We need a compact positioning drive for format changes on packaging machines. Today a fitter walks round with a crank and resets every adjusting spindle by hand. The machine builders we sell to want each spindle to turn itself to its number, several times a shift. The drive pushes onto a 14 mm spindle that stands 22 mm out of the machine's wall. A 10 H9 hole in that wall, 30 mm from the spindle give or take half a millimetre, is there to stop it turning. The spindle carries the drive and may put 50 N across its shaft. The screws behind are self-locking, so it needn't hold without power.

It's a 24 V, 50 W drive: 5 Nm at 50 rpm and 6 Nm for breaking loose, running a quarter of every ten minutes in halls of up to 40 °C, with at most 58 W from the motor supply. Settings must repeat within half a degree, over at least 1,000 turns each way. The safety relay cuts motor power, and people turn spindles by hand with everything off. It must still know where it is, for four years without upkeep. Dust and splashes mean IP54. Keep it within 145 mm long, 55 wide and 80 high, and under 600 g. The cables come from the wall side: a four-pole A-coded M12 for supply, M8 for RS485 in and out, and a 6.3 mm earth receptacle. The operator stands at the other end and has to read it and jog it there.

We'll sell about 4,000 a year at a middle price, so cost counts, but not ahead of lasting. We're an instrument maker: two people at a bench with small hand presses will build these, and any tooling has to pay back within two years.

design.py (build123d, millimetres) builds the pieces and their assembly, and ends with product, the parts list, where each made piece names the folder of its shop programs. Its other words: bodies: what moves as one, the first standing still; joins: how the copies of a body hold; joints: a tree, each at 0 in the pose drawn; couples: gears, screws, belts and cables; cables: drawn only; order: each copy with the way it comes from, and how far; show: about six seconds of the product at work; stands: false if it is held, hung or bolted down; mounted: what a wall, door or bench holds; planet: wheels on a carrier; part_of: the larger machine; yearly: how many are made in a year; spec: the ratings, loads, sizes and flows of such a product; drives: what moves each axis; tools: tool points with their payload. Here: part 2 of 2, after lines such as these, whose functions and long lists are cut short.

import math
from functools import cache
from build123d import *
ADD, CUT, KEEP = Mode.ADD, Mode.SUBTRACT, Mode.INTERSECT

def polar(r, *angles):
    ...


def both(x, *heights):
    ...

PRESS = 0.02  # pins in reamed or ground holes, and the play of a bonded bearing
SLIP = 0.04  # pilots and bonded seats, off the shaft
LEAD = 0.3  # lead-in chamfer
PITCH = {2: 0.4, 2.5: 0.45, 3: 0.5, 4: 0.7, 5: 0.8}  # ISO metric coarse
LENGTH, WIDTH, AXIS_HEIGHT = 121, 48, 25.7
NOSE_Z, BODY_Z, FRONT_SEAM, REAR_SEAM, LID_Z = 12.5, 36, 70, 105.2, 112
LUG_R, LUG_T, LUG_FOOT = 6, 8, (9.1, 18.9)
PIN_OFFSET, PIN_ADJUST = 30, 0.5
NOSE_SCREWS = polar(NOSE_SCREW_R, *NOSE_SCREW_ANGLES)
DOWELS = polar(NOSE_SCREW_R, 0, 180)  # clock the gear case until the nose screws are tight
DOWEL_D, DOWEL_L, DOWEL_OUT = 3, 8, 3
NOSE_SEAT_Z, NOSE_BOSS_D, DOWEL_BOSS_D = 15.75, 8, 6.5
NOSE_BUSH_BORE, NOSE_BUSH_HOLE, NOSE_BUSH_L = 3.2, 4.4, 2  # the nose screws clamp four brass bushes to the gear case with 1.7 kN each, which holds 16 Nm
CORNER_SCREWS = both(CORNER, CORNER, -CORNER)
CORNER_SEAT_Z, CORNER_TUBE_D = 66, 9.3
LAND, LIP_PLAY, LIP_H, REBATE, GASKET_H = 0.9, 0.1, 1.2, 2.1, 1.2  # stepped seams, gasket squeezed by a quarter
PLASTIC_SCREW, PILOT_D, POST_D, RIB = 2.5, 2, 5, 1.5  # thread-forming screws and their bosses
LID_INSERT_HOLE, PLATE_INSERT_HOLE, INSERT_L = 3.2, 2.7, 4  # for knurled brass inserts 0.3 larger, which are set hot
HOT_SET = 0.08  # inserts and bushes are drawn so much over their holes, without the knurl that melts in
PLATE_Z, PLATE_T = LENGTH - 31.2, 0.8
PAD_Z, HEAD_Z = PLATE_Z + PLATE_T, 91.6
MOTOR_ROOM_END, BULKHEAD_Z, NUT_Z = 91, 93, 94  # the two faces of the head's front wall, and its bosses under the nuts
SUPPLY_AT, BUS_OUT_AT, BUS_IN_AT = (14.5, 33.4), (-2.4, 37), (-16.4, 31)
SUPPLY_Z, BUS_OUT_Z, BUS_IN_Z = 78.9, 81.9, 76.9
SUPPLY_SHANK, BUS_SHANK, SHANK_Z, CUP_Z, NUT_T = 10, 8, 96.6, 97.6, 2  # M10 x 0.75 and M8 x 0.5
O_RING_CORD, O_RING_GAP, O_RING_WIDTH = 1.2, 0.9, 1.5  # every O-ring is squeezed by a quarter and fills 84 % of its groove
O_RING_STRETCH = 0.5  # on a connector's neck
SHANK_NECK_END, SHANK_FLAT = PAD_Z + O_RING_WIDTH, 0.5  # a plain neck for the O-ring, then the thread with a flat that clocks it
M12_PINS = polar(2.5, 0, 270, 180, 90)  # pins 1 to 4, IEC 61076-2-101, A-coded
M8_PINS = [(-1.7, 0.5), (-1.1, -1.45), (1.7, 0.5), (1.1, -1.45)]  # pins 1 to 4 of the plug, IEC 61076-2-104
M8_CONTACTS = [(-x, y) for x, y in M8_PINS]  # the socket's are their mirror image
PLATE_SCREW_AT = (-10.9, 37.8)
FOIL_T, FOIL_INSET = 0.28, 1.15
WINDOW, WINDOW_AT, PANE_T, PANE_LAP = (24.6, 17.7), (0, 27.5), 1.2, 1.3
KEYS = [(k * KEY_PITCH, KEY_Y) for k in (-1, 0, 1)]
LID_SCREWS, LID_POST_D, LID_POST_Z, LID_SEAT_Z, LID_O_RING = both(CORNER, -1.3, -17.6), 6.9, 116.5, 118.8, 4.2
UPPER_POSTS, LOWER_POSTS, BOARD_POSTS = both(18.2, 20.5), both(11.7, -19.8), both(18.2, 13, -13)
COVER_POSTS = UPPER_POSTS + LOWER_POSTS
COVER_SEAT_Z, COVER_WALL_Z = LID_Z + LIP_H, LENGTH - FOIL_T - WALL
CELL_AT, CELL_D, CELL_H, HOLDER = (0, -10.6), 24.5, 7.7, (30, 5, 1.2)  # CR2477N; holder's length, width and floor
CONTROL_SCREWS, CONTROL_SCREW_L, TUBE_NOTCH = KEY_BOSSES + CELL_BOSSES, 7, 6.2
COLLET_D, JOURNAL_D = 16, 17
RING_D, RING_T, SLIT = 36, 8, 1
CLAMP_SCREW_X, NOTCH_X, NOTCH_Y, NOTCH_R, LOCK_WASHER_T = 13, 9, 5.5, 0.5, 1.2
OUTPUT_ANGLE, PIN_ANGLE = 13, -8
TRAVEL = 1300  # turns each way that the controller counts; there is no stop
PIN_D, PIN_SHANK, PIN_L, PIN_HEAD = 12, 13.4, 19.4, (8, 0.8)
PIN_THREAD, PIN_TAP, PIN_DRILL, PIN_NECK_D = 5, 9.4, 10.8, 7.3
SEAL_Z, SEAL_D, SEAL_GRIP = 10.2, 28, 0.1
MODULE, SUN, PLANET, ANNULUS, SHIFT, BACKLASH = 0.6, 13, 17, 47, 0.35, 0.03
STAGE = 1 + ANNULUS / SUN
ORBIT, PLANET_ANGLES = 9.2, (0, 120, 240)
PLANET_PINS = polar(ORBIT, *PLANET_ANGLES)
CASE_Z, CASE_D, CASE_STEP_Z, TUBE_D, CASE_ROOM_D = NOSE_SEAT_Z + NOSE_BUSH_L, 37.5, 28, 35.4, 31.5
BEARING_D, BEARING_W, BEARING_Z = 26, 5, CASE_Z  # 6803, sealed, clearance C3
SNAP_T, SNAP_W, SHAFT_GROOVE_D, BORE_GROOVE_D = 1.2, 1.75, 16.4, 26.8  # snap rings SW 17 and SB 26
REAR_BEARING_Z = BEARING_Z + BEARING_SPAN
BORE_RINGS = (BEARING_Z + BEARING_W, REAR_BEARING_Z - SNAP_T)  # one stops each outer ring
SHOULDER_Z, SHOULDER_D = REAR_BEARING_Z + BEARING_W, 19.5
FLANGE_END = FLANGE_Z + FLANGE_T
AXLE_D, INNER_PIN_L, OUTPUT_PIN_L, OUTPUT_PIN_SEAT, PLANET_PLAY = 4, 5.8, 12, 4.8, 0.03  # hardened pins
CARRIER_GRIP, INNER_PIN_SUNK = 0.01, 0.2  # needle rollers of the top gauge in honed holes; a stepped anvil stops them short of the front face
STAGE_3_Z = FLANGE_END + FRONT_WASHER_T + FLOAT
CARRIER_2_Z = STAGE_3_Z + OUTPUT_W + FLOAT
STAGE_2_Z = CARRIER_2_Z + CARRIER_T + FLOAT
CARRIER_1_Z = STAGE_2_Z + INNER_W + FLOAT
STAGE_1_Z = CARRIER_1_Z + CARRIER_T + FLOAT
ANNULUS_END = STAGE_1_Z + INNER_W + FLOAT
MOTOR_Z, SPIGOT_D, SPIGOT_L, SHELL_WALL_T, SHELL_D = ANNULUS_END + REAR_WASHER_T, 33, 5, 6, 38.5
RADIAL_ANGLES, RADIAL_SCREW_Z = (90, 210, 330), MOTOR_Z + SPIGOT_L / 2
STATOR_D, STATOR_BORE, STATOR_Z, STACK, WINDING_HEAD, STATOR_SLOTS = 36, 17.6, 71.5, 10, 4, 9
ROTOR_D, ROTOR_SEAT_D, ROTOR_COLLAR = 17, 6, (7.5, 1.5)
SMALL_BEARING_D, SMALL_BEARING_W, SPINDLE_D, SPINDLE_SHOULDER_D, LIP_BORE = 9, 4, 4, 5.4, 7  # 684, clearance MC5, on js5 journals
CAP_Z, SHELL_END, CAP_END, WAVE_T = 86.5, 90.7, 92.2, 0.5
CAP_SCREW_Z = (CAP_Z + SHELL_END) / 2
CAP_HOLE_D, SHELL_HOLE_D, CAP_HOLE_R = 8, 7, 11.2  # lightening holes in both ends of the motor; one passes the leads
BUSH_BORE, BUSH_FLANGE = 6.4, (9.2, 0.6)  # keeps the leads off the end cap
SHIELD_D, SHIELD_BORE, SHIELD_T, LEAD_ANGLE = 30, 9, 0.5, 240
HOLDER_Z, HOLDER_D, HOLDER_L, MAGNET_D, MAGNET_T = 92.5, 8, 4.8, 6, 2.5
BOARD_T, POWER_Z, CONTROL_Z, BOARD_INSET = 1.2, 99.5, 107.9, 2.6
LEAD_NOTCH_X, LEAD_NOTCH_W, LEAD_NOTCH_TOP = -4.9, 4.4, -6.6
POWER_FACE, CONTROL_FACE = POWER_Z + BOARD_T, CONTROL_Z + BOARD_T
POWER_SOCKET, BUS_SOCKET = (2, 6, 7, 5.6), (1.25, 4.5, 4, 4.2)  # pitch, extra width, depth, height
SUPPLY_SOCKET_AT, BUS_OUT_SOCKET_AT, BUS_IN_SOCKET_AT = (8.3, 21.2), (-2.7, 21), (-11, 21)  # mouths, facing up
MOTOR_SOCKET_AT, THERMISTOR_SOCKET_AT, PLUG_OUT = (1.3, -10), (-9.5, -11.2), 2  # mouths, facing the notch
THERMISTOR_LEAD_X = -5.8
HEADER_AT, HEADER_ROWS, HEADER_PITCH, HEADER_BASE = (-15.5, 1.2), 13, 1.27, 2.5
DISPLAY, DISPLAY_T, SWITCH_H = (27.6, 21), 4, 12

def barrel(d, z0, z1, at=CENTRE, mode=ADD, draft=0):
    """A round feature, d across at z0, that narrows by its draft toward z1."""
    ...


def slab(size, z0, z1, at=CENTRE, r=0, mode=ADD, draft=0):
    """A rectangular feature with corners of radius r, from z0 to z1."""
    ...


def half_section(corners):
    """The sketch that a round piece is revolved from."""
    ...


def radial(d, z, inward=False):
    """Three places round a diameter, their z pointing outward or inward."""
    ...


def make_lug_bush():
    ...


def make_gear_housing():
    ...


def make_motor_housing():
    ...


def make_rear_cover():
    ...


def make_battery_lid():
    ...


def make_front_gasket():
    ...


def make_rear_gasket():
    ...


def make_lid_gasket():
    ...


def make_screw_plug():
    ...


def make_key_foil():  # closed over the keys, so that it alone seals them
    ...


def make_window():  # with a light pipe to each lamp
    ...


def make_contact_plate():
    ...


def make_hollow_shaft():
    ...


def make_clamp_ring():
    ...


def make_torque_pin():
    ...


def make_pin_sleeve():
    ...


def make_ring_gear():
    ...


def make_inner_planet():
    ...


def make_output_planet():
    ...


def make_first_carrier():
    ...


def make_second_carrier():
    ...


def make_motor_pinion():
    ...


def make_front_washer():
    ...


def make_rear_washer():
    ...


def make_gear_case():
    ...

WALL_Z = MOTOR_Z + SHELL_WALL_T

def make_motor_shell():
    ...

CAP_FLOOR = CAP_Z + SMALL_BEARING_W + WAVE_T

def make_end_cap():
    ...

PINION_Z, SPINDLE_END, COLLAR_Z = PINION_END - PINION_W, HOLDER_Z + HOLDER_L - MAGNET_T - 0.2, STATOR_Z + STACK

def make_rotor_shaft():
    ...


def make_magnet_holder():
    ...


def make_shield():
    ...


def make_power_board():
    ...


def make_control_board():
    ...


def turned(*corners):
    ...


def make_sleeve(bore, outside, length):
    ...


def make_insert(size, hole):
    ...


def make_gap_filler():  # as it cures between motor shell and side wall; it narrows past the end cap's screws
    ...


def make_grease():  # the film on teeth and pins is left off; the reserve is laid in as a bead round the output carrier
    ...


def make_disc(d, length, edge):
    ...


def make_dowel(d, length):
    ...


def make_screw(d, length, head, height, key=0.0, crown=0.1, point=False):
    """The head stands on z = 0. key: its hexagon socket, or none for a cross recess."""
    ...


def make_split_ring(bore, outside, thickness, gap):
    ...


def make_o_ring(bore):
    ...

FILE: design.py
def make_seal_case():  # turns with the shaft
    bore, depth = JOURNAL_D - PRESS - SEAL_GRIP, NOSE_Z - SEAL_Z
    return turned((bore, 0), (SEAL_D - 5, 0), (SEAL_D, 1), (SEAL_D, depth - 0.8), (SEAL_D - 0.8, depth - 0.8), (SEAL_D - 0.8, 1.2), (SEAL_D - 5.2, 0.4), (bore + 0.8, 0.4), (bore + 0.8, depth - 1), (bore, depth - 1))


def make_seal_lip():
    bore, depth = JOURNAL_D - PRESS - SEAL_GRIP + 0.8, NOSE_Z - SEAL_Z
    return turned((bore, 0.4), (bore + 3, 0.4), (bore + 3, 0.8), (SEAL_D - 3.2, depth - 0.8), (SEAL_D - 3.2, depth + 0.3), (SEAL_D - 5, depth + 0.3),
                  (bore + 2.4, depth - 0.3), (bore - 1.2, depth - 0.3), (bore - 1.2, depth - 1), (bore, depth - 1))


def make_stator():
    with BuildPart() as stator:
        with BuildSketch():
            Circle(STATOR_BORE / 2 + 1)
            with PolarLocations(STATOR_BORE / 2, STATOR_SLOTS, 180 / STATOR_SLOTS):
                Rectangle(4, 1.6, mode=CUT)
            with PolarLocations(STATOR_D / 3, STATOR_SLOTS):
                Rectangle(STATOR_D / 4, 3)
            Circle(STATOR_BORE / 2, mode=CUT)
        extrude(amount=STACK)
        add(make_sleeve(STATOR_D - 4.4, STATOR_D - SLIP, STACK))
    return stator.part


def make_winding():  # a coil on each tooth, joined by the star ring
    with BuildPart() as winding:
        for x, y in polar(1, *range(0, 360, 360 // STATOR_SLOTS)):
            with BuildSketch(Plane((10.2 * x, 10.2 * y, STACK / 2), x_dir=(-y, x, 0), z_dir=(x, y, 0))):
                RectangleRounded(7, STACK + 2 * WINDING_HEAD - 1, 2.5)
                Rectangle(3, STACK, mode=CUT)
            extrude(amount=5)
        with Locations((0, 0, STACK + WINDING_HEAD - 1)):
            add(make_sleeve(STATOR_D - 9, STATOR_D - 5, 1))
    return winding.part


def make_lead_bush():
    rim, thickness = BUSH_FLANGE
    return turned((BUSH_BORE, CAP_Z - thickness), (rim, CAP_Z - thickness), (rim, CAP_Z), (CAP_HOLE_D, CAP_Z), (CAP_HOLE_D, CAP_END), (rim, CAP_END), (CAP_HOLE_D, CAP_END + thickness), (BUSH_BORE, CAP_END + thickness))


def connector_shell(front, shank, flats=0):
    with BuildPart() as shell:
        revolve(half_section([*front, (shank, PLATE_Z), (shank, SHANK_Z, LEAD), (shank - 2, SHANK_Z)]), Axis.Z)
        slab((shank, 2), SHANK_NECK_END, SHANK_Z, [(0, SHANK_FLAT - shank / 2 - 1)], mode=CUT)
        if flats:
            slab((flats, 2), PLATE_Z - 6, PLATE_Z, [(0, flats / 2 + 1), (0, -flats / 2 - 1)], mode=CUT)
    return shell.part


def crests(d, z, turns):
    """The outline of a coupling thread of pitch 1 that starts at z, drawn as rings."""
    return [corner for k in range(turns) for corner in ((d, z + k + 0.15), (d - 0.9, z + k + 0.5), (d - 0.9, z + k + 0.65), (d, z + k + 1))]


def connector_insert(profile, pins, key=None):
    with BuildPart() as insert:
        revolve(half_section(profile), Axis.Z)
        if key:
            barrel(1.4, SUPPLY_Z + 0.5, SUPPLY_Z + 9, [key])
        barrel(1, BUS_IN_Z, CUP_Z, pins, CUT)
    return insert.part


def make_supply_shell():  # M12 x 1
    z = SUPPLY_Z
    return connector_shell([(8, z + 10), (9.8, z + 10), (9.8, z), (10.6, z, 0.15), (10.6, z + 2), (12, z + 2.7), *crests(12, z + 2.7, 6), (12, PLATE_Z)], SUPPLY_SHANK)


def make_supply_insert():
    z = SUPPLY_Z
    return connector_insert([(0, z + 9), (8.3, z + 9), (8.3, z, 0.2), (9.8, z), (9.8, z + 10), (8, z + 10), (8, SHANK_Z), (0, SHANK_Z)], M12_PINS, *polar(4, 315))


def make_bus_in_shell():  # M8 x 1, outer thread
    z = BUS_IN_Z
    return connector_shell([(6, z, 0.1), (7, z, 0.2), (7, z + 2), (8, z + 2.5), *crests(8, z + 2.5, 4), (8, PLATE_Z - 6), (10, PLATE_Z - 6, 0.4), (10, PLATE_Z)], BUS_SHANK, flats=9)


def make_bus_in_insert():
    z = BUS_IN_Z
    return connector_insert([(0, z + 7), (5.4, z + 7), (5.4, z + 0.2), (6, z + 0.2), (6, SHANK_Z), (0, SHANK_Z)], M8_PINS)


def make_bus_out_shell():  # M8 x 1, inner thread
    z = BUS_OUT_Z
    return connector_shell([(6, z + 6.5), (7.2, z + 6.5), (7.2, z, 0.5), (9.6, z, 0.3), (9.6, PLATE_Z - 1.5), (10, PLATE_Z - 1.3), (10, PLATE_Z)], BUS_SHANK)


def make_bus_out_insert():
    z = BUS_OUT_Z
    return connector_insert([(0, z + 0.4), (5.3, z + 0.4, 0.2), (5.3, z + 6.5), (6, z + 6.5), (6, SHANK_Z), (0, SHANK_Z)], M8_PINS)


def make_contact(tip):
    return turned((0, tip), (1, tip, 0.3), (1, CUP_Z), (0, CUP_Z))


def make_ring_nut(thread):
    with BuildPart() as nut:
        add(make_sleeve(thread, thread + 2.6, NUT_T))
        slab((thread + 4, 1.2), NUT_T - 0.8, NUT_T, mode=CUT)
    return nut.part


def plug_size(kind, poles):
    pitch, extra, depth, height = kind
    return (poles - 1) * pitch + extra - 1.6, depth - 1, height - 1.6


def make_socket(kind, poles):  # its mouth is at y = 0 and faces +y
    (width, depth, height), pitch = plug_size(kind, poles), kind[0]
    with BuildPart() as socket:
        slab((width + 1.6, kind[2]), 0, kind[3], [(0, -kind[2] / 2)])
        slab((width, depth), 0.8, 0.8 + height, [(0, -depth / 2)], mode=CUT)
        slab((1.2, depth), 0.8 + height, 1.2 + height, [(pitch / 2, -depth / 2)], mode=CUT)  # keyway
    return socket.part


def make_plug(kind, poles):
    (width, depth, height), pitch = plug_size(kind, poles), kind[0]
    with BuildPart() as plug:
        slab((width + SLIP, depth + PLUG_OUT), 0.8, 0.8 + height, [(0, (PLUG_OUT - depth) / 2)])
        slab((1.1, depth + PLUG_OUT), 0.8 + height, 1.15 + height, [(pitch / 2, (PLUG_OUT - depth) / 2)])  # key
    return plug.part


HEADER_PINS = [(side * HEADER_PITCH / 2, (k - (HEADER_ROWS - 1) / 2) * HEADER_PITCH) for k in range(HEADER_ROWS) for side in (-1, 1)]


def make_header():
    with BuildPart() as header:
        slab((3.4, HEADER_ROWS * HEADER_PITCH), 0, HEADER_BASE)
        slab((0.4, 0.4), HEADER_BASE, HEADER_BASE + 3, HEADER_PINS)
    return header.part


def make_header_socket():
    with BuildPart() as socket:
        slab((3, HEADER_ROWS * HEADER_PITCH + 0.4), HEADER_BASE, CONTROL_Z - POWER_FACE)
        slab((0.4, 0.4), HEADER_BASE, HEADER_BASE + 3.4, HEADER_PINS, mode=CUT)
    return socket.part


def make_display():  # glass on a backlight, standing on its pin strip and two feet
    top = COVER_WALL_Z - 0.4 - CONTROL_FACE
    with BuildPart() as display:
        slab(DISPLAY, top - DISPLAY_T, top)
        slab((12, 2), 0, top - DISPLAY_T, [(0, DISPLAY[1] / 2 - 1)])
        barrel(2, 0, top - DISPLAY_T, both(DISPLAY[0] / 2 - 2, 1.5 - DISPLAY[1] / 2))
    return display.part


def make_switch():
    with BuildPart() as switch:
        slab((6, 6), 0, 3.5)
        slab((0.7, 9), 0, 0.3, both(2.25, 0))
        barrel(3.5, 3.5, SWITCH_H, draft=3)
    return switch.part


def make_cell_holder():  # two sprung arms grip the cell's rim
    with BuildPart() as holder:
        slab(HOLDER[:2], 0, HOLDER[2] + CELL_H - 1)
        barrel(CELL_D - 4, 0, HOLDER[2])
        barrel(CELL_D, HOLDER[2], HOLDER[2] + CELL_H, mode=CUT)
    return holder.part


# ---------------------------------------------------------------- assembly

DRIVE = Plane((0, 0, AXIS_HEIGHT), x_dir=(0, 1, 0), z_dir=(1, 0, 0)).location
TURNS = [OUTPUT_ANGLE * STAGE**k for k in range(4)]  # output, second carrier, first carrier, rotor
OUTPUT, CARRIER_2, CARRIER_1, ROTOR = (DRIVE * Rot(0, 0, angle) for angle in TURNS)
FORWARD = Rot(180, 0, 0)  # a screw whose head faces the shaft end
TORQUE_PIN = DRIVE * Pos(0, PIN_OFFSET, NOSE_Z) * Rot(0, 0, PIN_ANGLE)
CLAMP_SCREW = OUTPUT * Pos(CLAMP_SCREW_X, NOTCH_Y, RING_T / 2) * Rot(-90, 0, 0)
SOCKETS = {"Supply": DRIVE * Pos(*SUPPLY_SOCKET_AT, POWER_FACE), "Motor": DRIVE * Pos(*MOTOR_SOCKET_AT, POWER_FACE) * Rot(0, 0, 90),
           "Thermistor": DRIVE * Pos(*THERMISTOR_SOCKET_AT, POWER_FACE) * Rot(0, 0, -90),
           "Bus out": DRIVE * Pos(*BUS_OUT_SOCKET_AT, POWER_FACE), "Bus in": DRIVE * Pos(*BUS_IN_SOCKET_AT, POWER_FACE)}


def on(places, z, frame=DRIVE):
    return [frame * Pos(x, y, z) for x, y in places]


def at(z, place=(0, 0), frame=DRIVE):
    return frame * Pos(*place, z)


def planets(turn, z):
    """Each planet where it has rolled to in the ring."""
    return [at(z, *polar(ORBIT, turn + a)) * Rot(0, 0, (turn + a) * (1 - ANNULUS / PLANET)) for a in PLANET_ANGLES]


PLANETS = {"First": planets(TURNS[2], STAGE_1_Z), "Second": planets(TURNS[1], STAGE_2_Z), "Output": planets(TURNS[0], STAGE_3_Z)}

if __name__ == "__main__":
    inner_planet, output_planet, screw_plug = make_inner_planet(), make_output_planet(), make_screw_plug()
    main_inner, main_outer = make_sleeve(JOURNAL_D, 19.9, BEARING_W), make_sleeve(20.4, BEARING_D, BEARING_W)
    small_inner, small_outer = make_sleeve(SPINDLE_D, 5.6, SMALL_BEARING_W), make_sleeve(6, SMALL_BEARING_D, SMALL_BEARING_W)
    main_bearings, small_bearings = (BEARING_Z, REAR_BEARING_Z), (WALL_Z - SMALL_BEARING_W, CAP_Z)
    nose_screw, lid_screw = make_screw(3, 8, 5.5, 2, 2), make_screw(2.5, 6, 5, 2.1, crown=0.5)
    case_screw, cover_screw, board_screw, control_screw = (make_screw(PLASTIC_SCREW, length, 4.75, 2.07, crown=0.4, point=True) for length in (12, 16, 8, CONTROL_SCREW_L))
    nose_bush, gap_filler = make_sleeve(NOSE_BUSH_BORE, NOSE_BUSH_HOLE + HOT_SET, NOSE_BUSH_L), make_gap_filler()
    bore_ring = make_split_ring(BORE_GROOVE_D - 2 * SNAP_W, BORE_GROOVE_D, SNAP_T, 5)
    shell_screw, cap_screw = make_screw(2.5, 5, 4.7, 1.4, 1.5, crown=0.85), make_screw(2, 5, 4, 1.6, crown=0.5)
    inner_pin, output_pin, dowel = make_disc(AXLE_D, INNER_PIN_L, 0.2), make_dowel(AXLE_D, OUTPUT_PIN_L), make_dowel(DOWEL_D, DOWEL_L)
    supply_pin, bus_pin, bus_contact = make_contact(SUPPLY_Z + 2), make_contact(BUS_IN_Z + 1), make_contact(BUS_OUT_Z + 3)
    bus_nut, bus_o_ring, bus_socket, bus_plug = make_ring_nut(BUS_SHANK), make_o_ring(BUS_SHANK - O_RING_STRETCH), make_socket(BUS_SOCKET, 3), make_plug(BUS_SOCKET, 3)
    lid_insert, switch = make_insert(2.5, LID_INSERT_HOLE), make_switch()
    lid_o_ring, o_ring_z = make_o_ring(LID_O_RING), PAD_Z + O_RING_WIDTH / 2

    assembly = Compound(children=[
        DRIVE * make_gear_housing(),  # Gear housing-1
        DRIVE * make_motor_housing(),  # Motor housing-1
        DRIVE * make_rear_cover(),  # Rear cover-1
        DRIVE * make_battery_lid(),  # Battery lid-1
        at(FRONT_SEAM + REBATE - GASKET_H) * make_front_gasket(),  # Front gasket-1
        at(REAR_SEAM - REBATE) * make_rear_gasket(),  # Rear gasket-1
        at(LID_Z + REBATE - GASKET_H) * make_lid_gasket(),  # Lid gasket-1
        *[place * screw_plug for place in on(NOSE_SCREWS, NOSE_Z) + on(CORNER_SCREWS, BODY_Z)],  # Screw plug
        *[place * FORWARD * nose_screw for place in on(NOSE_SCREWS, NOSE_SEAT_Z)],  # Nose screw
        *[place * nose_bush for place in on(NOSE_SCREWS, NOSE_SEAT_Z)],  # Nose bush
        *[place * FORWARD * case_screw for place in on(CORNER_SCREWS, CORNER_SEAT_Z)],  # Housing screw
        *[place * cover_screw for place in on(COVER_POSTS, COVER_SEAT_Z)],  # Cover screw
        *[place * lid_screw for place in on(LID_SCREWS, LID_SEAT_Z)],  # Lid screw
        *[place * lid_insert for place in on(LID_SCREWS, LID_POST_Z)],  # Lid insert
        *[place * lid_o_ring for place in on(LID_SCREWS, LID_POST_Z + O_RING_GAP / 2)],  # Lid O ring
        at(LENGTH - FOIL_T) * make_key_foil(),  # Key foil-1
        DRIVE * make_window(),  # Window-1
        DRIVE * make_lug_bush(),  # Lug bush-1
        TORQUE_PIN * make_torque_pin(),  # Torque pin-1
        TORQUE_PIN * make_pin_sleeve(),  # Pin sleeve-1
        at(NOSE_Z + LUG_T, (0, PIN_OFFSET)) * make_screw(PIN_THREAD, 16, 9, 1.6, 3, crown=0.25),  # Pin screw-1
        OUTPUT * make_hollow_shaft(),  # Hollow shaft-1
        OUTPUT * make_clamp_ring(),  # Clamp ring-1
        CLAMP_SCREW * make_split_ring(4.1, 7, LOCK_WASHER_T, 0.4),  # Lock washer-1
        CLAMP_SCREW * Pos(0, 0, LOCK_WASHER_T) * make_screw(4, 16, 7, 4, 3),  # Clamp screw-1
        at(SEAL_Z, frame=OUTPUT) * make_seal_case(),  # Shaft seal case-1
        at(SEAL_Z, frame=OUTPUT) * make_seal_lip(),  # Shaft seal lip-1
        DRIVE * make_gear_case(),  # Gear case-1
        *[place * dowel for place in on(DOWELS, CASE_Z - DOWEL_OUT)],  # Dowel
        *[at(z) * main_inner for z in main_bearings],  # Output bearing inner
        *[at(z) * main_outer for z in main_bearings],  # Output bearing outer
        at(BEARING_Z - SNAP_T, frame=OUTPUT) * make_split_ring(SHAFT_GROOVE_D, SHAFT_GROOVE_D + 2 * SNAP_W, SNAP_T, 2),  # Shaft snap ring-1
        *[at(z) * bore_ring for z in BORE_RINGS],  # Bore snap ring
        at(SHOULDER_Z) * make_grease(),  # Gear grease-1
        at(FLANGE_END) * make_ring_gear(),  # Ring gear-1
        at(FLANGE_END, frame=OUTPUT) * make_front_washer(),  # Front washer-1
        at(ANNULUS_END) * make_rear_washer(),  # Rear washer-1
        *[place * output_pin for place in on(PLANET_PINS, FLANGE_END - OUTPUT_PIN_SEAT, OUTPUT)],  # Output pin
        *[place * output_planet for place in PLANETS["Output"]],  # Output planet
        at(CARRIER_2_Z, frame=CARRIER_2) * make_second_carrier(),  # Second carrier-1
        at(CARRIER_1_Z, frame=CARRIER_1) * make_first_carrier(),  # First carrier-1
        *[place * inner_pin for place in on(PLANET_PINS, CARRIER_1_Z + INNER_PIN_SUNK, CARRIER_1) + on(PLANET_PINS, CARRIER_2_Z + INNER_PIN_SUNK, CARRIER_2)],  # Inner pin
        *[place * inner_planet for place in PLANETS["First"] + PLANETS["Second"]],  # Inner planet
        at(PINION_Z, frame=ROTOR) * make_motor_pinion(),  # Motor pinion-1
        DRIVE * make_motor_shell(),  # Motor shell-1
        *[DRIVE * place * shell_screw for place in radial(TUBE_D, RADIAL_SCREW_Z)],  # Shell screw
        *[DRIVE * Rot(0, 0, angle) * gap_filler for angle in (0, 180)],  # Gap filler
        at(STATOR_Z) * make_stator(),  # Stator-1
        at(STATOR_Z) * make_winding(),  # Stator winding-1
        ROTOR * make_rotor_shaft(),  # Rotor shaft-1
        at(STATOR_Z, frame=ROTOR) * make_sleeve(ROTOR_SEAT_D, ROTOR_D, STACK),  # Rotor-1
        *[at(z) * small_inner for z in small_bearings],  # Rotor bearing inner
        *[at(z) * small_outer for z in small_bearings],  # Rotor bearing outer
        at(CAP_FLOOR - WAVE_T) * make_sleeve(LIP_BORE, SMALL_BEARING_D - 0.2, WAVE_T),  # Wave washer-1
        DRIVE * make_end_cap(),  # End cap-1
        *[DRIVE * place * cap_screw for place in radial(SHELL_D, CAP_SCREW_Z)],  # Cap screw
        at(0, *polar(CAP_HOLE_R, LEAD_ANGLE)) * make_lead_bush(),  # Lead bush-1
        at(CAP_END) * make_shield(),  # Shield-1
        at(HOLDER_Z, frame=ROTOR) * make_magnet_holder(),  # Magnet holder-1
        at(HOLDER_Z + HOLDER_L - MAGNET_T, frame=ROTOR) * make_disc(MAGNET_D, MAGNET_T, 0.2),  # Encoder magnet-1
        at(PLATE_Z) * make_contact_plate(),  # Contact plate-1
        at(PLATE_Z, PLATE_SCREW_AT) * FORWARD * make_screw(2, 5, 3.8, 2, 1.5),  # Plate screw-1
        at(PAD_Z, PLATE_SCREW_AT) * FORWARD * make_insert(2, PLATE_INSERT_HOLE),  # Plate insert-1
        at(0, SUPPLY_AT) * make_supply_shell(),  # Supply connector-1
        at(0, SUPPLY_AT) * make_supply_insert(),  # Supply insulator-1
        *[place * supply_pin for place in on(M12_PINS, 0, at(0, SUPPLY_AT))],  # Supply pin
        at(0, BUS_IN_AT) * make_bus_in_shell(),  # Bus in connector-1
        at(0, BUS_IN_AT) * make_bus_in_insert(),  # Bus in insulator-1
        *[place * bus_pin for place in on(M8_PINS, 0, at(0, BUS_IN_AT))],  # Bus in pin
        at(0, BUS_OUT_AT) * make_bus_out_shell(),  # Bus out connector-1
        at(0, BUS_OUT_AT) * make_bus_out_insert(),  # Bus out insulator-1
        *[place * bus_contact for place in on(M8_CONTACTS, 0, at(0, BUS_OUT_AT))],  # Bus out contact
        at(o_ring_z, SUPPLY_AT) * make_o_ring(SUPPLY_SHANK - O_RING_STRETCH),  # Supply O ring-1
        *[place * bus_o_ring for place in on([BUS_IN_AT, BUS_OUT_AT], o_ring_z)],  # Bus O ring
        at(NUT_Z, SUPPLY_AT) * make_ring_nut(SUPPLY_SHANK),  # Supply nut-1
        *[place * bus_nut for place in on([BUS_IN_AT, BUS_OUT_AT], NUT_Z)],  # Bus nut
        at(POWER_Z) * make_power_board(),  # Power board-1
        *[place * board_screw for place in on(BOARD_POSTS, POWER_FACE)],  # Board screw
        SOCKETS["Supply"] * make_socket(POWER_SOCKET, 4),  # Supply socket-1
        SOCKETS["Supply"] * make_plug(POWER_SOCKET, 4),  # Supply plug-1
        SOCKETS["Motor"] * make_socket(POWER_SOCKET, 3),  # Motor socket-1
        SOCKETS["Motor"] * make_plug(POWER_SOCKET, 3),  # Motor plug-1
        SOCKETS["Thermistor"] * make_socket(BUS_SOCKET, 2),  # Thermistor socket-1
        SOCKETS["Thermistor"] * make_plug(BUS_SOCKET, 2),  # Thermistor plug-1
        *[SOCKETS[name] * bus_socket for name in ("Bus in", "Bus out")],  # Bus socket
        *[SOCKETS[name] * bus_plug for name in ("Bus in", "Bus out")],  # Bus plug
        at(POWER_FACE, HEADER_AT) * make_header(),  # Board header-1
        at(POWER_FACE, HEADER_AT) * make_header_socket(),  # Board socket-1
        at(CONTROL_Z) * make_control_board(),  # Control board-1
        *[place * FORWARD * control_screw for place in on(CONTROL_SCREWS, CONTROL_Z)],  # Control screw
        at(CONTROL_FACE, WINDOW_AT) * make_display(),  # Display-1
        *[place * switch for place in on(KEYS, CONTROL_FACE)],  # Key switch
        at(CONTROL_FACE, CELL_AT) * make_cell_holder(),  # Cell holder-1
        at(CONTROL_FACE + HOLDER[2], CELL_AT) * make_disc(CELL_D, CELL_H, 0.5),  # Cell-1
    ])


def made(name, material, finish, **more):
    return {name: {"folder": name.lower().replace(" ", "_"), "material": material, "finish": finish, **more}}


def bought(name, what, finish=None, material=None, grams=None, **more):
    given = {"bought": what, "finish": finish, "material": material, "grams": grams, **more}
    return {name: {key: value for key, value in given.items() if value is not None}}


def thread(male, d, pitch, z0, z1):
    return [{"male": male, "d": d, "pitch": pitch, "from": [0, 0, z0], "to": [0, 0, z1]}]


def copies(name, count, first=1):
    return [f"{name}-{k}" for k in range(first, first + count)]


def point(place):
    return [round(v, 3) for v in place.position]


def put(what, way=None, travel=30, **more):
    return {"put": [what] if isinstance(what, str) else what, **({"from": way, "travel": travel} if way else {}), **more}


def facing(place, way=(0, 0, 1)):
    return [round(v, 4) for v in (place * Pos(*way)).position - place.position]


def radial_screws(name):
    return [put(copy, facing(DRIVE * place), 12) for copy, place in zip(copies(name, 3), radial(TUBE_D, 0))]


def hinge(name, on_body, place):
    return {"name": name, "type": "hinge", "on": on_body, "moves": name, "at": point(place), "axis": REAR}


def leads(d, ways, socket, kind, colours):
    """Wires that run straight back through the places of their way, and bend into the plug's poles in turn."""
    wires = []
    for k, (way, colour) in enumerate(zip(ways, colours)):
        end = SOCKETS[socket] * Pos((k - (len(ways) - 1) / 2) * kind[0], PLUG_OUT, kind[3] / 2)
        wires.append({"d": d, "finish": f"{colour} plastic", "through": [*(["frame", point(place), REAR] for place in way), ["frame", point(end), facing(end, (0, -1, 0))]]})
    return wires


REAR, FRONT = [1, 0, 0], [-1, 0, 0]
CASE_FINISH, BRIGHT = "#3e3e41 plastic", "stainless steel"
M12, M8_IN, M8_OUT = "M12 panel plug, A-coded, 4 pins, 4 A", "M8 panel plug, 4 pins", "M8 panel socket, 4 contacts"
STATOR = "frameless brushless motor stator 36 x 10, 24 V 50 W, 0.08 Nm at 4900 rpm for 25 % of 10 minutes, 0.1 Nm peak, class F, with a 10k thermistor in the winding"
FACE_SEAL = "axial face seal 17 x 28 x 2.3, NBR in a stainless case"
CARRIERS = {"First": "first carrier", "Second": "second carrier", "Output": "output"}
WHEELS = {"First": copies("Inner planet", 3), "Second": copies("Inner planet", 3, 4), "Output": copies("Output planet", 3)}
AXLES = {"First": copies("Inner pin", 3), "Second": copies("Inner pin", 3, 4)}
LOCKED = [("Nose screw", 4, "Gear case-1"), ("Shell screw", 3, "Motor shell-1"), ("Cap screw", 3, "End cap-1"), ("Pin screw", 1, "Torque pin-1"), ("Plate screw", 1, "Plate insert-1")]
SUPPLY_UNIT = ["Supply connector-1", "Supply insulator-1", *copies("Supply pin", 4)]
BUS_IN_UNIT = ["Bus in connector-1", "Bus in insulator-1", *copies("Bus in pin", 4)]
BUS_OUT_UNIT = ["Bus out connector-1", "Bus out insulator-1", *copies("Bus out contact", 4)]

POWER_SOCKETS = ["Supply socket-1", "Motor socket-1", "Thermistor socket-1", "Board header-1", *copies("Bus socket", 2)]

product = {
    "name": "Compact positioning drive",
    "yearly": 4000,
    "pieces": {
        **made("Gear housing", "PA6-GF30", CASE_FINISH),
        **made("Motor housing", "PA6-GF30", CASE_FINISH),
        **made("Rear cover", "PA6-GF30", CASE_FINISH),
        **made("Battery lid", "PA6-GF30", CASE_FINISH),
        **made("Front gasket", "rubber NBR", "black rubber"),
        **made("Rear gasket", "rubber NBR", "black rubber"),
        **made("Lid gasket", "rubber NBR", "black rubber"),
        **made("Screw plug", "TPE", "#8e9097 plastic"),
        **made("Key foil", "PET", "#56585c plastic"),
        **made("Window", "PC", "clear"),
        **made("Contact plate", "stainless steel 304", BRIGHT),
        **made("Torque pin", "stainless steel 303", BRIGHT),
        **made("Pin sleeve", "rubber NBR", "black rubber"),
        **made("Hollow shaft", "stainless steel 303", BRIGHT),
        **made("Clamp ring", "stainless steel 303", BRIGHT),
        **made("Gear case", "aluminium 6061-T6", "black anodised aluminium"),
        **made("Ring gear", "alloy steel 42CrMo4", "steel"),
        **made("Front washer", "spring steel", "steel"),
        **made("Rear washer", "spring steel", "steel"),
        **made("Output planet", "sintered steel", "steel"),
        **made("Inner planet", "sintered steel", "steel"),
        **made("Second carrier", "sintered steel", "steel"),
        **made("First carrier", "sintered steel", "steel"),
        **made("Motor pinion", "case-hardening steel 16MnCr5", "steel"),
        **made("Motor shell", "aluminium 6061-T6", "black anodised aluminium"),
        **made("End cap", "aluminium 6061-T6", "aluminium"),
        **made("Rotor shaft", "alloy steel 42CrMo4", "steel"),
        **made("Magnet holder", "brass C360", "brass"),
        **made("Shield", "galvanised steel DX51D", "zinc steel"),
        **made("Power board", "FR4", "green plastic"),
        **made("Control board", "FR4", "green plastic"),
        **made("Lug bush", "sintered stainless steel", BRIGHT),
        **bought("Nose screw", "low head socket screw DIN 7984 M3 x 8, class 8.8", "zinc steel", "bolt steel 23MnB4", threads=thread(True, 3, PITCH[3], 0, -8)),
        **bought("Nose bush", "knurled heat-set compression limiter for M3, 2 long, 4.7 over the knurl", "brass", "brass"),
        **bought("Housing screw", "TAPPING 2.5x12"),
        **bought("Cover screw", "TAPPING 2.5x16"),
        **bought("Control screw", "TAPPING 2.5x7"),
        **bought("Board screw", "TAPPING 2.5x8"),
        **bought("Lid screw", "ISO7045 M2.5x6", BRIGHT),
        **bought("Lid insert", "knurled heat-set insert M2.5 x 4, 3.5 over the knurl", "brass", "brass", threads=thread(False, 2.5, PITCH[2.5], 0, -INSERT_L)),
        **bought("Lid O ring", "ORING 4.2x1.2"),
        **bought("Plate screw", "ISO4762 M2x5", BRIGHT),
        **bought("Plate insert", "knurled heat-set insert M2 x 4, 3 over the knurl", "brass", "brass", threads=thread(False, 2, PITCH[2], 0, -INSERT_L)),
        **bought("Shell screw", "ISO7380 M2.5x5"),
        **bought("Cap screw", "ISO7045 M2x5"),
        **bought("Clamp screw", "ISO4762 M4x16", "nickel"),  # class 12.9; tightened to 3.5 Nm, the clamp holds 16 Nm
        **bought("Lock washer", "spring lock washer DIN 7980, size 4", BRIGHT, "stainless steel 304"),
        **bought("Pin screw", "ultra-low head socket screw M5 x 16", BRIGHT, "stainless steel 304", threads=thread(True, PIN_THREAD, PITCH[PIN_THREAD], 0, -16)),
        **bought("Dowel", "ISO2338 3x8"),
        **bought("Inner pin", "hardened ground needle roller DIN 5402, 4 x 5.8, grade G2, gauge 0/-0.002", "steel", "bearing steel 100Cr6"),
        **bought("Output pin", "hardened ground dowel pin DIN 6325, 4 m6 x 12", "steel", "bearing steel 100Cr6"),
        **bought("Output bearing inner", "BEARING 6803", grams=2.5),
        **bought("Output bearing outer", "BEARING 6803", grams=5),
        **bought("Rotor bearing inner", "BEARING 684"),
        **bought("Rotor bearing outer", "BEARING 684"),
        **bought("Shaft snap ring", "snap ring SW 17 (circlip without lugs)", "blackened steel", "spring steel", flexible=True),
        **bought("Bore snap ring", "snap ring SB 26 (circlip without lugs)", "blackened steel", "spring steel", flexible=True),
        **bought("Wave washer", "bearing preload wave washer 7 x 8.8, free height 1", "steel", "spring steel", 0.05),
        **bought("Lead bush", "rubber cable grommet for a hole of 8", "black rubber", "rubber EPDM", 0.15),
        **bought("Gear grease", "synthetic lithium gear grease NLGI 1, with EP additives, for life", "#c8a050 plastic", "grease", 1.5),
        **bought("Gap filler", "thermal gap filler, two-part silicone potting resin, 2 W/mK", "#d9a0a8 plastic", "silicone", 2.3),
        **bought("Shaft seal case", FACE_SEAL, "#77746e paint", "stainless steel 304"),
        **bought("Shaft seal lip", FACE_SEAL, "black rubber", "rubber NBR"),
        **bought("Stator", STATOR, "steel", "electrical steel M270-35A", 32),
        **bought("Stator winding", STATOR, "copper", "copper", 20),
        **bought("Rotor", "frameless brushless motor rotor 17 x 10, 6 poles, NdFeB", "blackened steel", "steel", 15),
        **bought("Encoder magnet", "diametric NdFeB encoder magnet 6 x 2.5", "nickel", "steel", 0.5),
        **bought("Supply connector", M12, "nickel", "brass", threads=thread(True, SUPPLY_SHANK, 0.75, SHANK_NECK_END, SHANK_Z)),
        **bought("Supply insulator", M12, "black plastic", "PA6"),
        **bought("Supply pin", M12, "gold", "brass"),
        **bought("Bus in connector", M8_IN, "nickel", "brass", threads=thread(True, BUS_SHANK, 0.5, SHANK_NECK_END, SHANK_Z)),
        **bought("Bus in insulator", M8_IN, "black plastic", "PA6"),
        **bought("Bus in pin", M8_IN, "gold", "brass"),
        **bought("Bus out connector", M8_OUT, "nickel", "brass", threads=thread(True, BUS_SHANK, 0.5, SHANK_NECK_END, SHANK_Z)),
        **bought("Bus out insulator", M8_OUT, "#3a3c42 plastic", "PA6"),
        **bought("Bus out contact", M8_OUT, "gold", "brass"),
        **bought("Supply O ring", "ORING 9.5x1.2"),
        **bought("Bus O ring", "ORING 7.5x1.2"),
        **bought("Supply nut", "slotted ring nut M10 x 0.75", "nickel", "brass", threads=thread(False, SUPPLY_SHANK, 0.75, 0, NUT_T)),
        **bought("Bus nut", "slotted ring nut M8 x 0.5", "nickel", "brass", threads=thread(False, BUS_SHANK, 0.5, 0, NUT_T)),
        **bought("Supply socket", "wire-to-board socket, 4 poles, pitch 2, 3 A", "white plastic", "PA6", 0.5),
        **bought("Supply plug", "keyed crimp plug, 4 poles, pitch 2, 3 A", "#e4ddc8 plastic", "PA6", 0.3),
        **bought("Motor socket", "wire-to-board socket, 3 poles, pitch 2, 3 A", "white plastic", "PA6", 0.4),
        **bought("Motor plug", "keyed crimp plug, 3 poles, pitch 2, 3 A", "#e4ddc8 plastic", "PA6", 0.25),
        **bought("Thermistor socket", "wire-to-board socket, 2 poles, pitch 1.25", "white plastic", "PA6", 0.12),
        **bought("Thermistor plug", "keyed crimp plug, 2 poles, pitch 1.25", "#e4ddc8 plastic", "PA6", 0.08),
        **bought("Bus socket", "wire-to-board socket, 3 poles, pitch 1.25", "white plastic", "PA6", 0.15),
        **bought("Bus plug", "keyed crimp plug, 3 poles, pitch 1.25", "#e4ddc8 plastic", "PA6", 0.1),
        **bought("Board header", "pin header 2 x 13, pitch 1.27", "black plastic", "PA6", 0.3),
        **bought("Board socket", "socket strip 2 x 13, pitch 1.27", "black plastic", "PA6", 0.4),
        **bought("Display", "LCD module, 2 rows of 5 digits, I2C, with backlight, 3.3 V", "#9aa694 plastic", "glass", 5),
        **bought("Key switch", "tactile switch 6 x 6 x 12", "black plastic", "PA6", 0.35),
        **bought("Cell holder", "coin cell holder for CR2477N", "black plastic", "PA6", 1.5),
        **bought("Cell", "lithium coin cell CR2477N, 3 V 950 mAh", BRIGHT, "stainless steel 304", 8.2),
    },
    "bodies": {
        "frame": ["Gear housing-1"],
        "output": ["Hollow shaft-1", "Clamp ring-1", "Lock washer-1", "Clamp screw-1", "Shaft seal case-1", "Shaft seal lip-1", "Shaft snap ring-1", "Front washer-1",
                   *copies("Output bearing inner", 2), *copies("Output pin", 3)],
        "second carrier": ["Second carrier-1", *AXLES["Second"]],
        "first carrier": ["First carrier-1", *AXLES["First"]],
        "rotor": ["Rotor shaft-1", "Rotor-1", "Motor pinion-1", "Magnet holder-1", "Encoder magnet-1", *copies("Rotor bearing inner", 2)],
        **{f"{stage.lower()} planet {k}": [copy] for stage, wheels in WHEELS.items() for k, copy in enumerate(wheels, 1)},
    },
    "joins": [
        ["Clamp ring-1", "Hollow shaft-1", "clamp"], ["Shaft seal case-1", "Hollow shaft-1", "press"], ["Pin sleeve-1", "Torque pin-1", "snap"],
        ["Ring gear-1", "Gear case-1", "press"], ["Motor pinion-1", "Rotor shaft-1", "press"], ["Magnet holder-1", "Rotor shaft-1", "press"],
        ["Stator-1", "Motor shell-1", "glue"], ["Rotor-1", "Rotor shaft-1", "glue"], ["Encoder magnet-1", "Magnet holder-1", "glue"], ["Shield-1", "End cap-1", "glue"],
        ["Rotor bearing outer-1", "Motor shell-1", "glue"], ["Rotor bearing outer-2", "End cap-1", "glue"],  # bonded under the wave washer's preload
        ["Lead bush-1", "End cap-1", "snap"],
        ["Front gasket-1", "Motor housing-1", "glue"], ["Rear gasket-1", "Motor housing-1", "glue"], ["Lid gasket-1", "Battery lid-1", "glue"],
        ["Window-1", "Rear cover-1", "glue"],
        *[[copy, "Motor shell-1", "glue"] for copy in copies("Gap filler", 2)],  # it cures in place and clings
        ["Key foil-1", "Rear cover-1", "glue"],  # self-adhesive; it seals the two upper cover screws, and is renewed when the cover comes off
        ["Cell-1", "Cell holder-1", "press"],  # the holder's sprung arms clip it, and it lifts out by hand
        *[[copy, unit[0 if copy == unit[1] else 1], "press"] for unit in (SUPPLY_UNIT, BUS_IN_UNIT, BUS_OUT_UNIT) for copy in unit[1:]],  # each connector comes as one unit
        *[[copy, "Gear housing-1", "press"] for copy in copies("Screw plug", 8)],
        ["Plate insert-1", "Motor housing-1", "press"], *[[copy, "Rear cover-1", "press"] for copy in copies("Lid insert", 4)],  # melted in on their knurls
        *[[copy, "Gear housing-1", "press"] for copy in copies("Nose bush", 4)],  # likewise
        ["Gear housing-1", "Lug bush-1", "overmould"],
        *[[copy, seat, "glue"] for name, count, seat in LOCKED for copy in copies(name, count)],  # thread-locking adhesive, as on the three nuts
        ["Supply nut-1", "Supply connector-1", "glue"], ["Bus nut-1", "Bus in connector-1", "glue"], ["Bus nut-2", "Bus out connector-1", "glue"],
        *[[copy, "Gear case-1", "press"] for copy in copies("Dowel", 2)],
        *[[copy, "Gear case-1", "glue"] for copy in copies("Output bearing outer", 2)],  # retaining compound; their load stands still
        *[[copy, "Hollow shaft-1", "press"] for copy in copies("Output pin", 3) + copies("Output bearing inner", 2)],
        *[[copy, f"{stage} carrier-1", "press"] for stage, axles in AXLES.items() for copy in axles],
        *[[copy, "Rotor shaft-1", "press"] for copy in copies("Rotor bearing inner", 2)],
        *[[copy, "Power board-1", "solder"] for copy in POWER_SOCKETS],
        *[[copy, "Control board-1", "solder"] for copy in ("Board socket-1", "Display-1", "Cell holder-1", *copies("Key switch", 3))],
        *[[f"{name} plug-{k}", f"{name} socket-{k}", "press"] for name, k in (("Supply", 1), ("Motor", 1), ("Thermistor", 1), ("Bus", 1), ("Bus", 2))],  # each plug latches in its socket
    ],
    "joints": [
        {**hinge("output", "frame", at(SHOULDER_Z - BEARING_W)), "range": [-360 * TRAVEL, 360 * TRAVEL]},
        hinge("second carrier", "frame", at(CARRIER_2_Z)),
        hinge("first carrier", "frame", at(CARRIER_1_Z)),
        hinge("rotor", "frame", at(STATOR_Z + STACK / 2)),
        *[hinge(f"{stage.lower()} planet {k}", CARRIERS[stage], place * Pos(0, 0, 2)) for stage, places in PLANETS.items() for k, place in enumerate(places, 1)],
    ],
    "couples": [
        {"follows": "second carrier", "drive": "output", "ratio": STAGE, "between": ["Second carrier-1", WHEELS["Output"][0]], "planet": True},
        {"follows": "first carrier", "drive": "second carrier", "ratio": STAGE, "between": ["First carrier-1", WHEELS["Second"][0]], "planet": True},
        {"follows": "rotor", "drive": "first carrier", "ratio": STAGE, "between": ["Motor pinion-1", WHEELS["First"][0]], "planet": True},
        *[{"follows": f"{stage.lower()} planet {k}", "drive": drive, "ratio": -ANNULUS / PLANET, "between": [copy, "Ring gear-1"], "planet": True}
          for stage, drive in CARRIERS.items() for k, copy in enumerate(WHEELS[stage], 1)],
    ],
    "drives": [{"joint": "output", "by": ["Stator-1", "Rotor-1"], "rated": 5, "peak": 6, "speed": 300, "brake": False}],
    "tools": [{"on": "Hollow shaft-1", "at": point(at(0)), "payload_kg": 5}],
    # Motor rail: 24 V, 2.4 A from M12 pins 1 and 3, by the supply lead, a 3 A fuse and a reverse-blocking MOSFET to the three-phase bridge; three phase leads go on to the stator.
    # Braking current flows back through that MOSFET; if the supply doesn't take it, a chopper burns up to 24 W for some seconds, from 28.5 V on.
    # Control rail: 24 V, 60 mA from M12 pins 2 and 4, by the same lead, a 0.5 A fuse and a reverse diode to the 3.3 V converter, which feeds encoder, transceiver and, by the header, the control board.
    # Backup rail: 3.3 V by a diode, or 3 V, 20 uA from the coin cell by a diode and 1 k, for the processor, the rail monitor and the two magnetic latches that count turns without supply.
    # When the control rail falls under 17.8 V, the monitor sends the processor to sleep while a capacitor holds the 3.3 V for another 8 ms.
    # Encoder: the angle sensor on the power board faces the rotor's magnet and needs no cable. Bus: RS485 and its ground, by one lead from each M8 connector.
    # Heat: duty is S3, 25 % of 10 minutes. Two leads bring the winding's thermistor to the power board, which has one of its own; the drive stops at 130 C in the winding or 100 C on the board.
    # There is no brake, fan or stop button: the machine's safety relay cuts the motor rail, and the control rail keeps the position.
    "cables": [
        *leads(1.1, [[at(CUP_Z, M12_PINS[pin - 1], at(0, SUPPLY_AT))] for pin in (3, 4, 2, 1)], "Supply", POWER_SOCKET, ("blue", "black", "white", "brown")),
        *leads(0.8, [[at(CUP_Z, M8_PINS[pin - 1], at(0, BUS_IN_AT))] for pin in (1, 2, 4)], "Bus in", BUS_SOCKET, ("yellow", "green", "black")),
        *leads(0.8, [[at(CUP_Z, M8_CONTACTS[pin - 1], at(0, BUS_OUT_AT))] for pin in (1, 2, 4)], "Bus out", BUS_SOCKET, ("yellow", "green", "black")),
        *leads(1.1, [[at(z, (LEAD_NOTCH_X, MOTOR_SOCKET_AT[1] + k * POWER_SOCKET[0])) for z in (STATOR_Z + STACK + WINDING_HEAD, POWER_Z - 0.2)] for k in (-1, 0, 1)], "Motor", POWER_SOCKET, ("red", "yellow", "blue")),
        *leads(0.6, [[at(z, (THERMISTOR_LEAD_X, THERMISTOR_SOCKET_AT[1] + k * BUS_SOCKET[0] / 2)) for z in (STATOR_Z + STACK + WINDING_HEAD, POWER_Z - 0.2)] for k in (1, -1)],
               "Thermistor", BUS_SOCKET, ("white", "white")),
    ],
    "order": [
        {"group": "shaft", "steps": [put("Hollow shaft-1"), put(copies("Output pin", 3), REAR, 15), put(["Output bearing inner-2", "Output bearing outer-2"], FRONT, 40)]},  # pressed on its inner ring
        {"group": "second stage", "steps": [put("Second carrier-1"), put(AXLES["Second"], REAR, 12)]},
        {"group": "first stage", "steps": [put("First carrier-1"), put(AXLES["First"], REAR, 12)]},
        {"group": "rotor", "steps": [put("Rotor shaft-1"), put("Rotor-1", FRONT, 35), put(["Rotor bearing inner-1", "Rotor bearing outer-1"], FRONT, 15),
                                     put(["Rotor bearing inner-2", "Rotor bearing outer-2"], REAR, 15)]},
        {"group": "cap", "steps": [put("End cap-1"), put("Lead bush-1", FRONT, 10)]},
        {"group": "motor", "steps": [
            put("Motor shell-1"), put(["Stator-1", "Stator winding-1"], REAR, 35), put("@rotor", REAR, 45),
            put("Wave washer-1", REAR, 12), put("@cap", REAR, 15), *radial_screws("Cap screw"), put("Motor pinion-1", FRONT, 12),
            put("Shield-1", REAR, 10), put("Magnet holder-1", REAR, 10), put("Encoder magnet-1", REAR, 10)]},
        {"group": "gearmotor", "steps": [
            put("Gear case-1"), put(copies("Dowel", 2), FRONT, 12), put("Bore snap ring-2", FRONT, 20), put("Bore snap ring-1", FRONT, 15),
            put("Gear grease-1", REAR, 40), put("Ring gear-1", REAR, 35), put("@shaft", REAR, 70),  # the rear bearing slides into its seat by hand
            put(["Output bearing inner-1", "Output bearing outer-1"], FRONT, 30), put("Shaft snap ring-1", FRONT, 25),  # pressed on its inner ring, the carrier's face on an anvil
            put("Front washer-1", REAR, 35),  # pins and teeth of each stage are greased as it goes in
            put(WHEELS["Output"], REAR, 35), put("@second stage", REAR, 35), put(WHEELS["Second"], REAR, 25), put("@first stage", REAR, 25),
            put(WHEELS["First"], REAR, 15), put("Rear washer-1", REAR, 12), put("@motor", REAR, 20), *radial_screws("Shell screw")]},
        {"group": "connectors", "steps": [  # the O-rings are rolled over a sleeve onto the plain necks, and enter their pockets from outside
            put("Contact plate-1"), put(SUPPLY_UNIT, FRONT), put(BUS_IN_UNIT, FRONT), put(BUS_OUT_UNIT, FRONT), put(["Supply O ring-1", *copies("Bus O ring", 2)], REAR, 15)]},
        {"group": "head", "steps": [
            put("Motor housing-1"), put("Plate insert-1", FRONT, 25), put("@connectors", FRONT, 30), put("Plate screw-1", FRONT, 25),
            put(["Supply nut-1", *copies("Bus nut", 2)], REAR, 20), put("Front gasket-1", FRONT, 10)]},
        {"group": "power board", "steps": [put("Power board-1"), put(POWER_SOCKETS, REAR, 10)]},
        {"group": "control board", "steps": [put("Control board-1"), put("Board socket-1", FRONT, 10), put(["Display-1", "Cell holder-1", *copies("Key switch", 3)], REAR, 15)]},
        {"group": "cover", "steps": [put("Rear cover-1"), put(copies("Lid insert", 4), REAR, 12), put("Window-1", REAR, 15),
                                     put("@control board", FRONT, 25), put(copies("Control screw", 4), FRONT, 15)]},
        {"group": "lid", "steps": [put("Battery lid-1"), put("Lid gasket-1", FRONT, 10), put(copies("Lid O ring", 4), FRONT, 10)]},
        {"group": "clamp", "steps": [put("Clamp ring-1"), put("Lock washer-1", facing(CLAMP_SCREW), 15), put("Clamp screw-1", facing(CLAMP_SCREW), 25)]},
        put("Lug bush-1"), put("Gear housing-1", REAR, 15),  # moulded over it
        put(copies("Nose bush", 4), FRONT, 15), put("Torque pin-1", FRONT, 20), put("Pin screw-1", REAR, 20), put("Pin sleeve-1", FRONT, 12),
        put("@gearmotor", REAR, 80), put(copies("Nose screw", 4), FRONT, 30), put("@head", REAR, 35), put(copies("Housing screw", 4), FRONT, 70),
        put(copies("Gap filler", 2), in_place="poured"), put("@power board", REAR, 20), put(copies("Board screw", 4), REAR, 20),
        put(["Supply plug-1", *copies("Bus plug", 2)], path=[[0, 0, 8], [15, 0, 0]]), put("Motor plug-1", path=[[0, -7, 0], [15, 0, 0]]), put("Thermistor plug-1", path=[[0, 4, 0], [15, 0, 0]]),
        put("Rear gasket-1", REAR, 12), put("@cover", REAR, 25), put(copies("Cover screw", 4), REAR, 25), put("Key foil-1", REAR, 10),
        put("Cell-1", REAR, 15), put("@lid", REAR, 15), put(copies("Lid screw", 4), REAR, 12),
        put(copies("Screw plug", 8), FRONT, 40), put(["Shaft seal case-1", "Shaft seal lip-1"], FRONT, 20),
        put("@clamp", FRONT, 20),
    ],
    "show": [{"move": {"output": 360}, "seconds": 2}, {"move": {"output": 360}, "seconds": 0.6}, {"move": {"output": -90}, "seconds": 2.4}, {"move": {"output": 0}, "seconds": 0.8}],
    "stands": False,
    "mounted": ["Pin sleeve-1", "Torque pin-1"],  # the drive hangs on the machine's spindle by its hollow shaft, and the pin only keeps it from turning
    "part_of": "format adjustment of a packaging machine",
    "spec": {"size": [LENGTH + PIN_L - NOSE_Z, WIDTH, 70], "grams": 510, "volts": 24, "watts": 58, "ip": 54, "loads": [{"joint": "output", "newton_metres": 5}]},
}
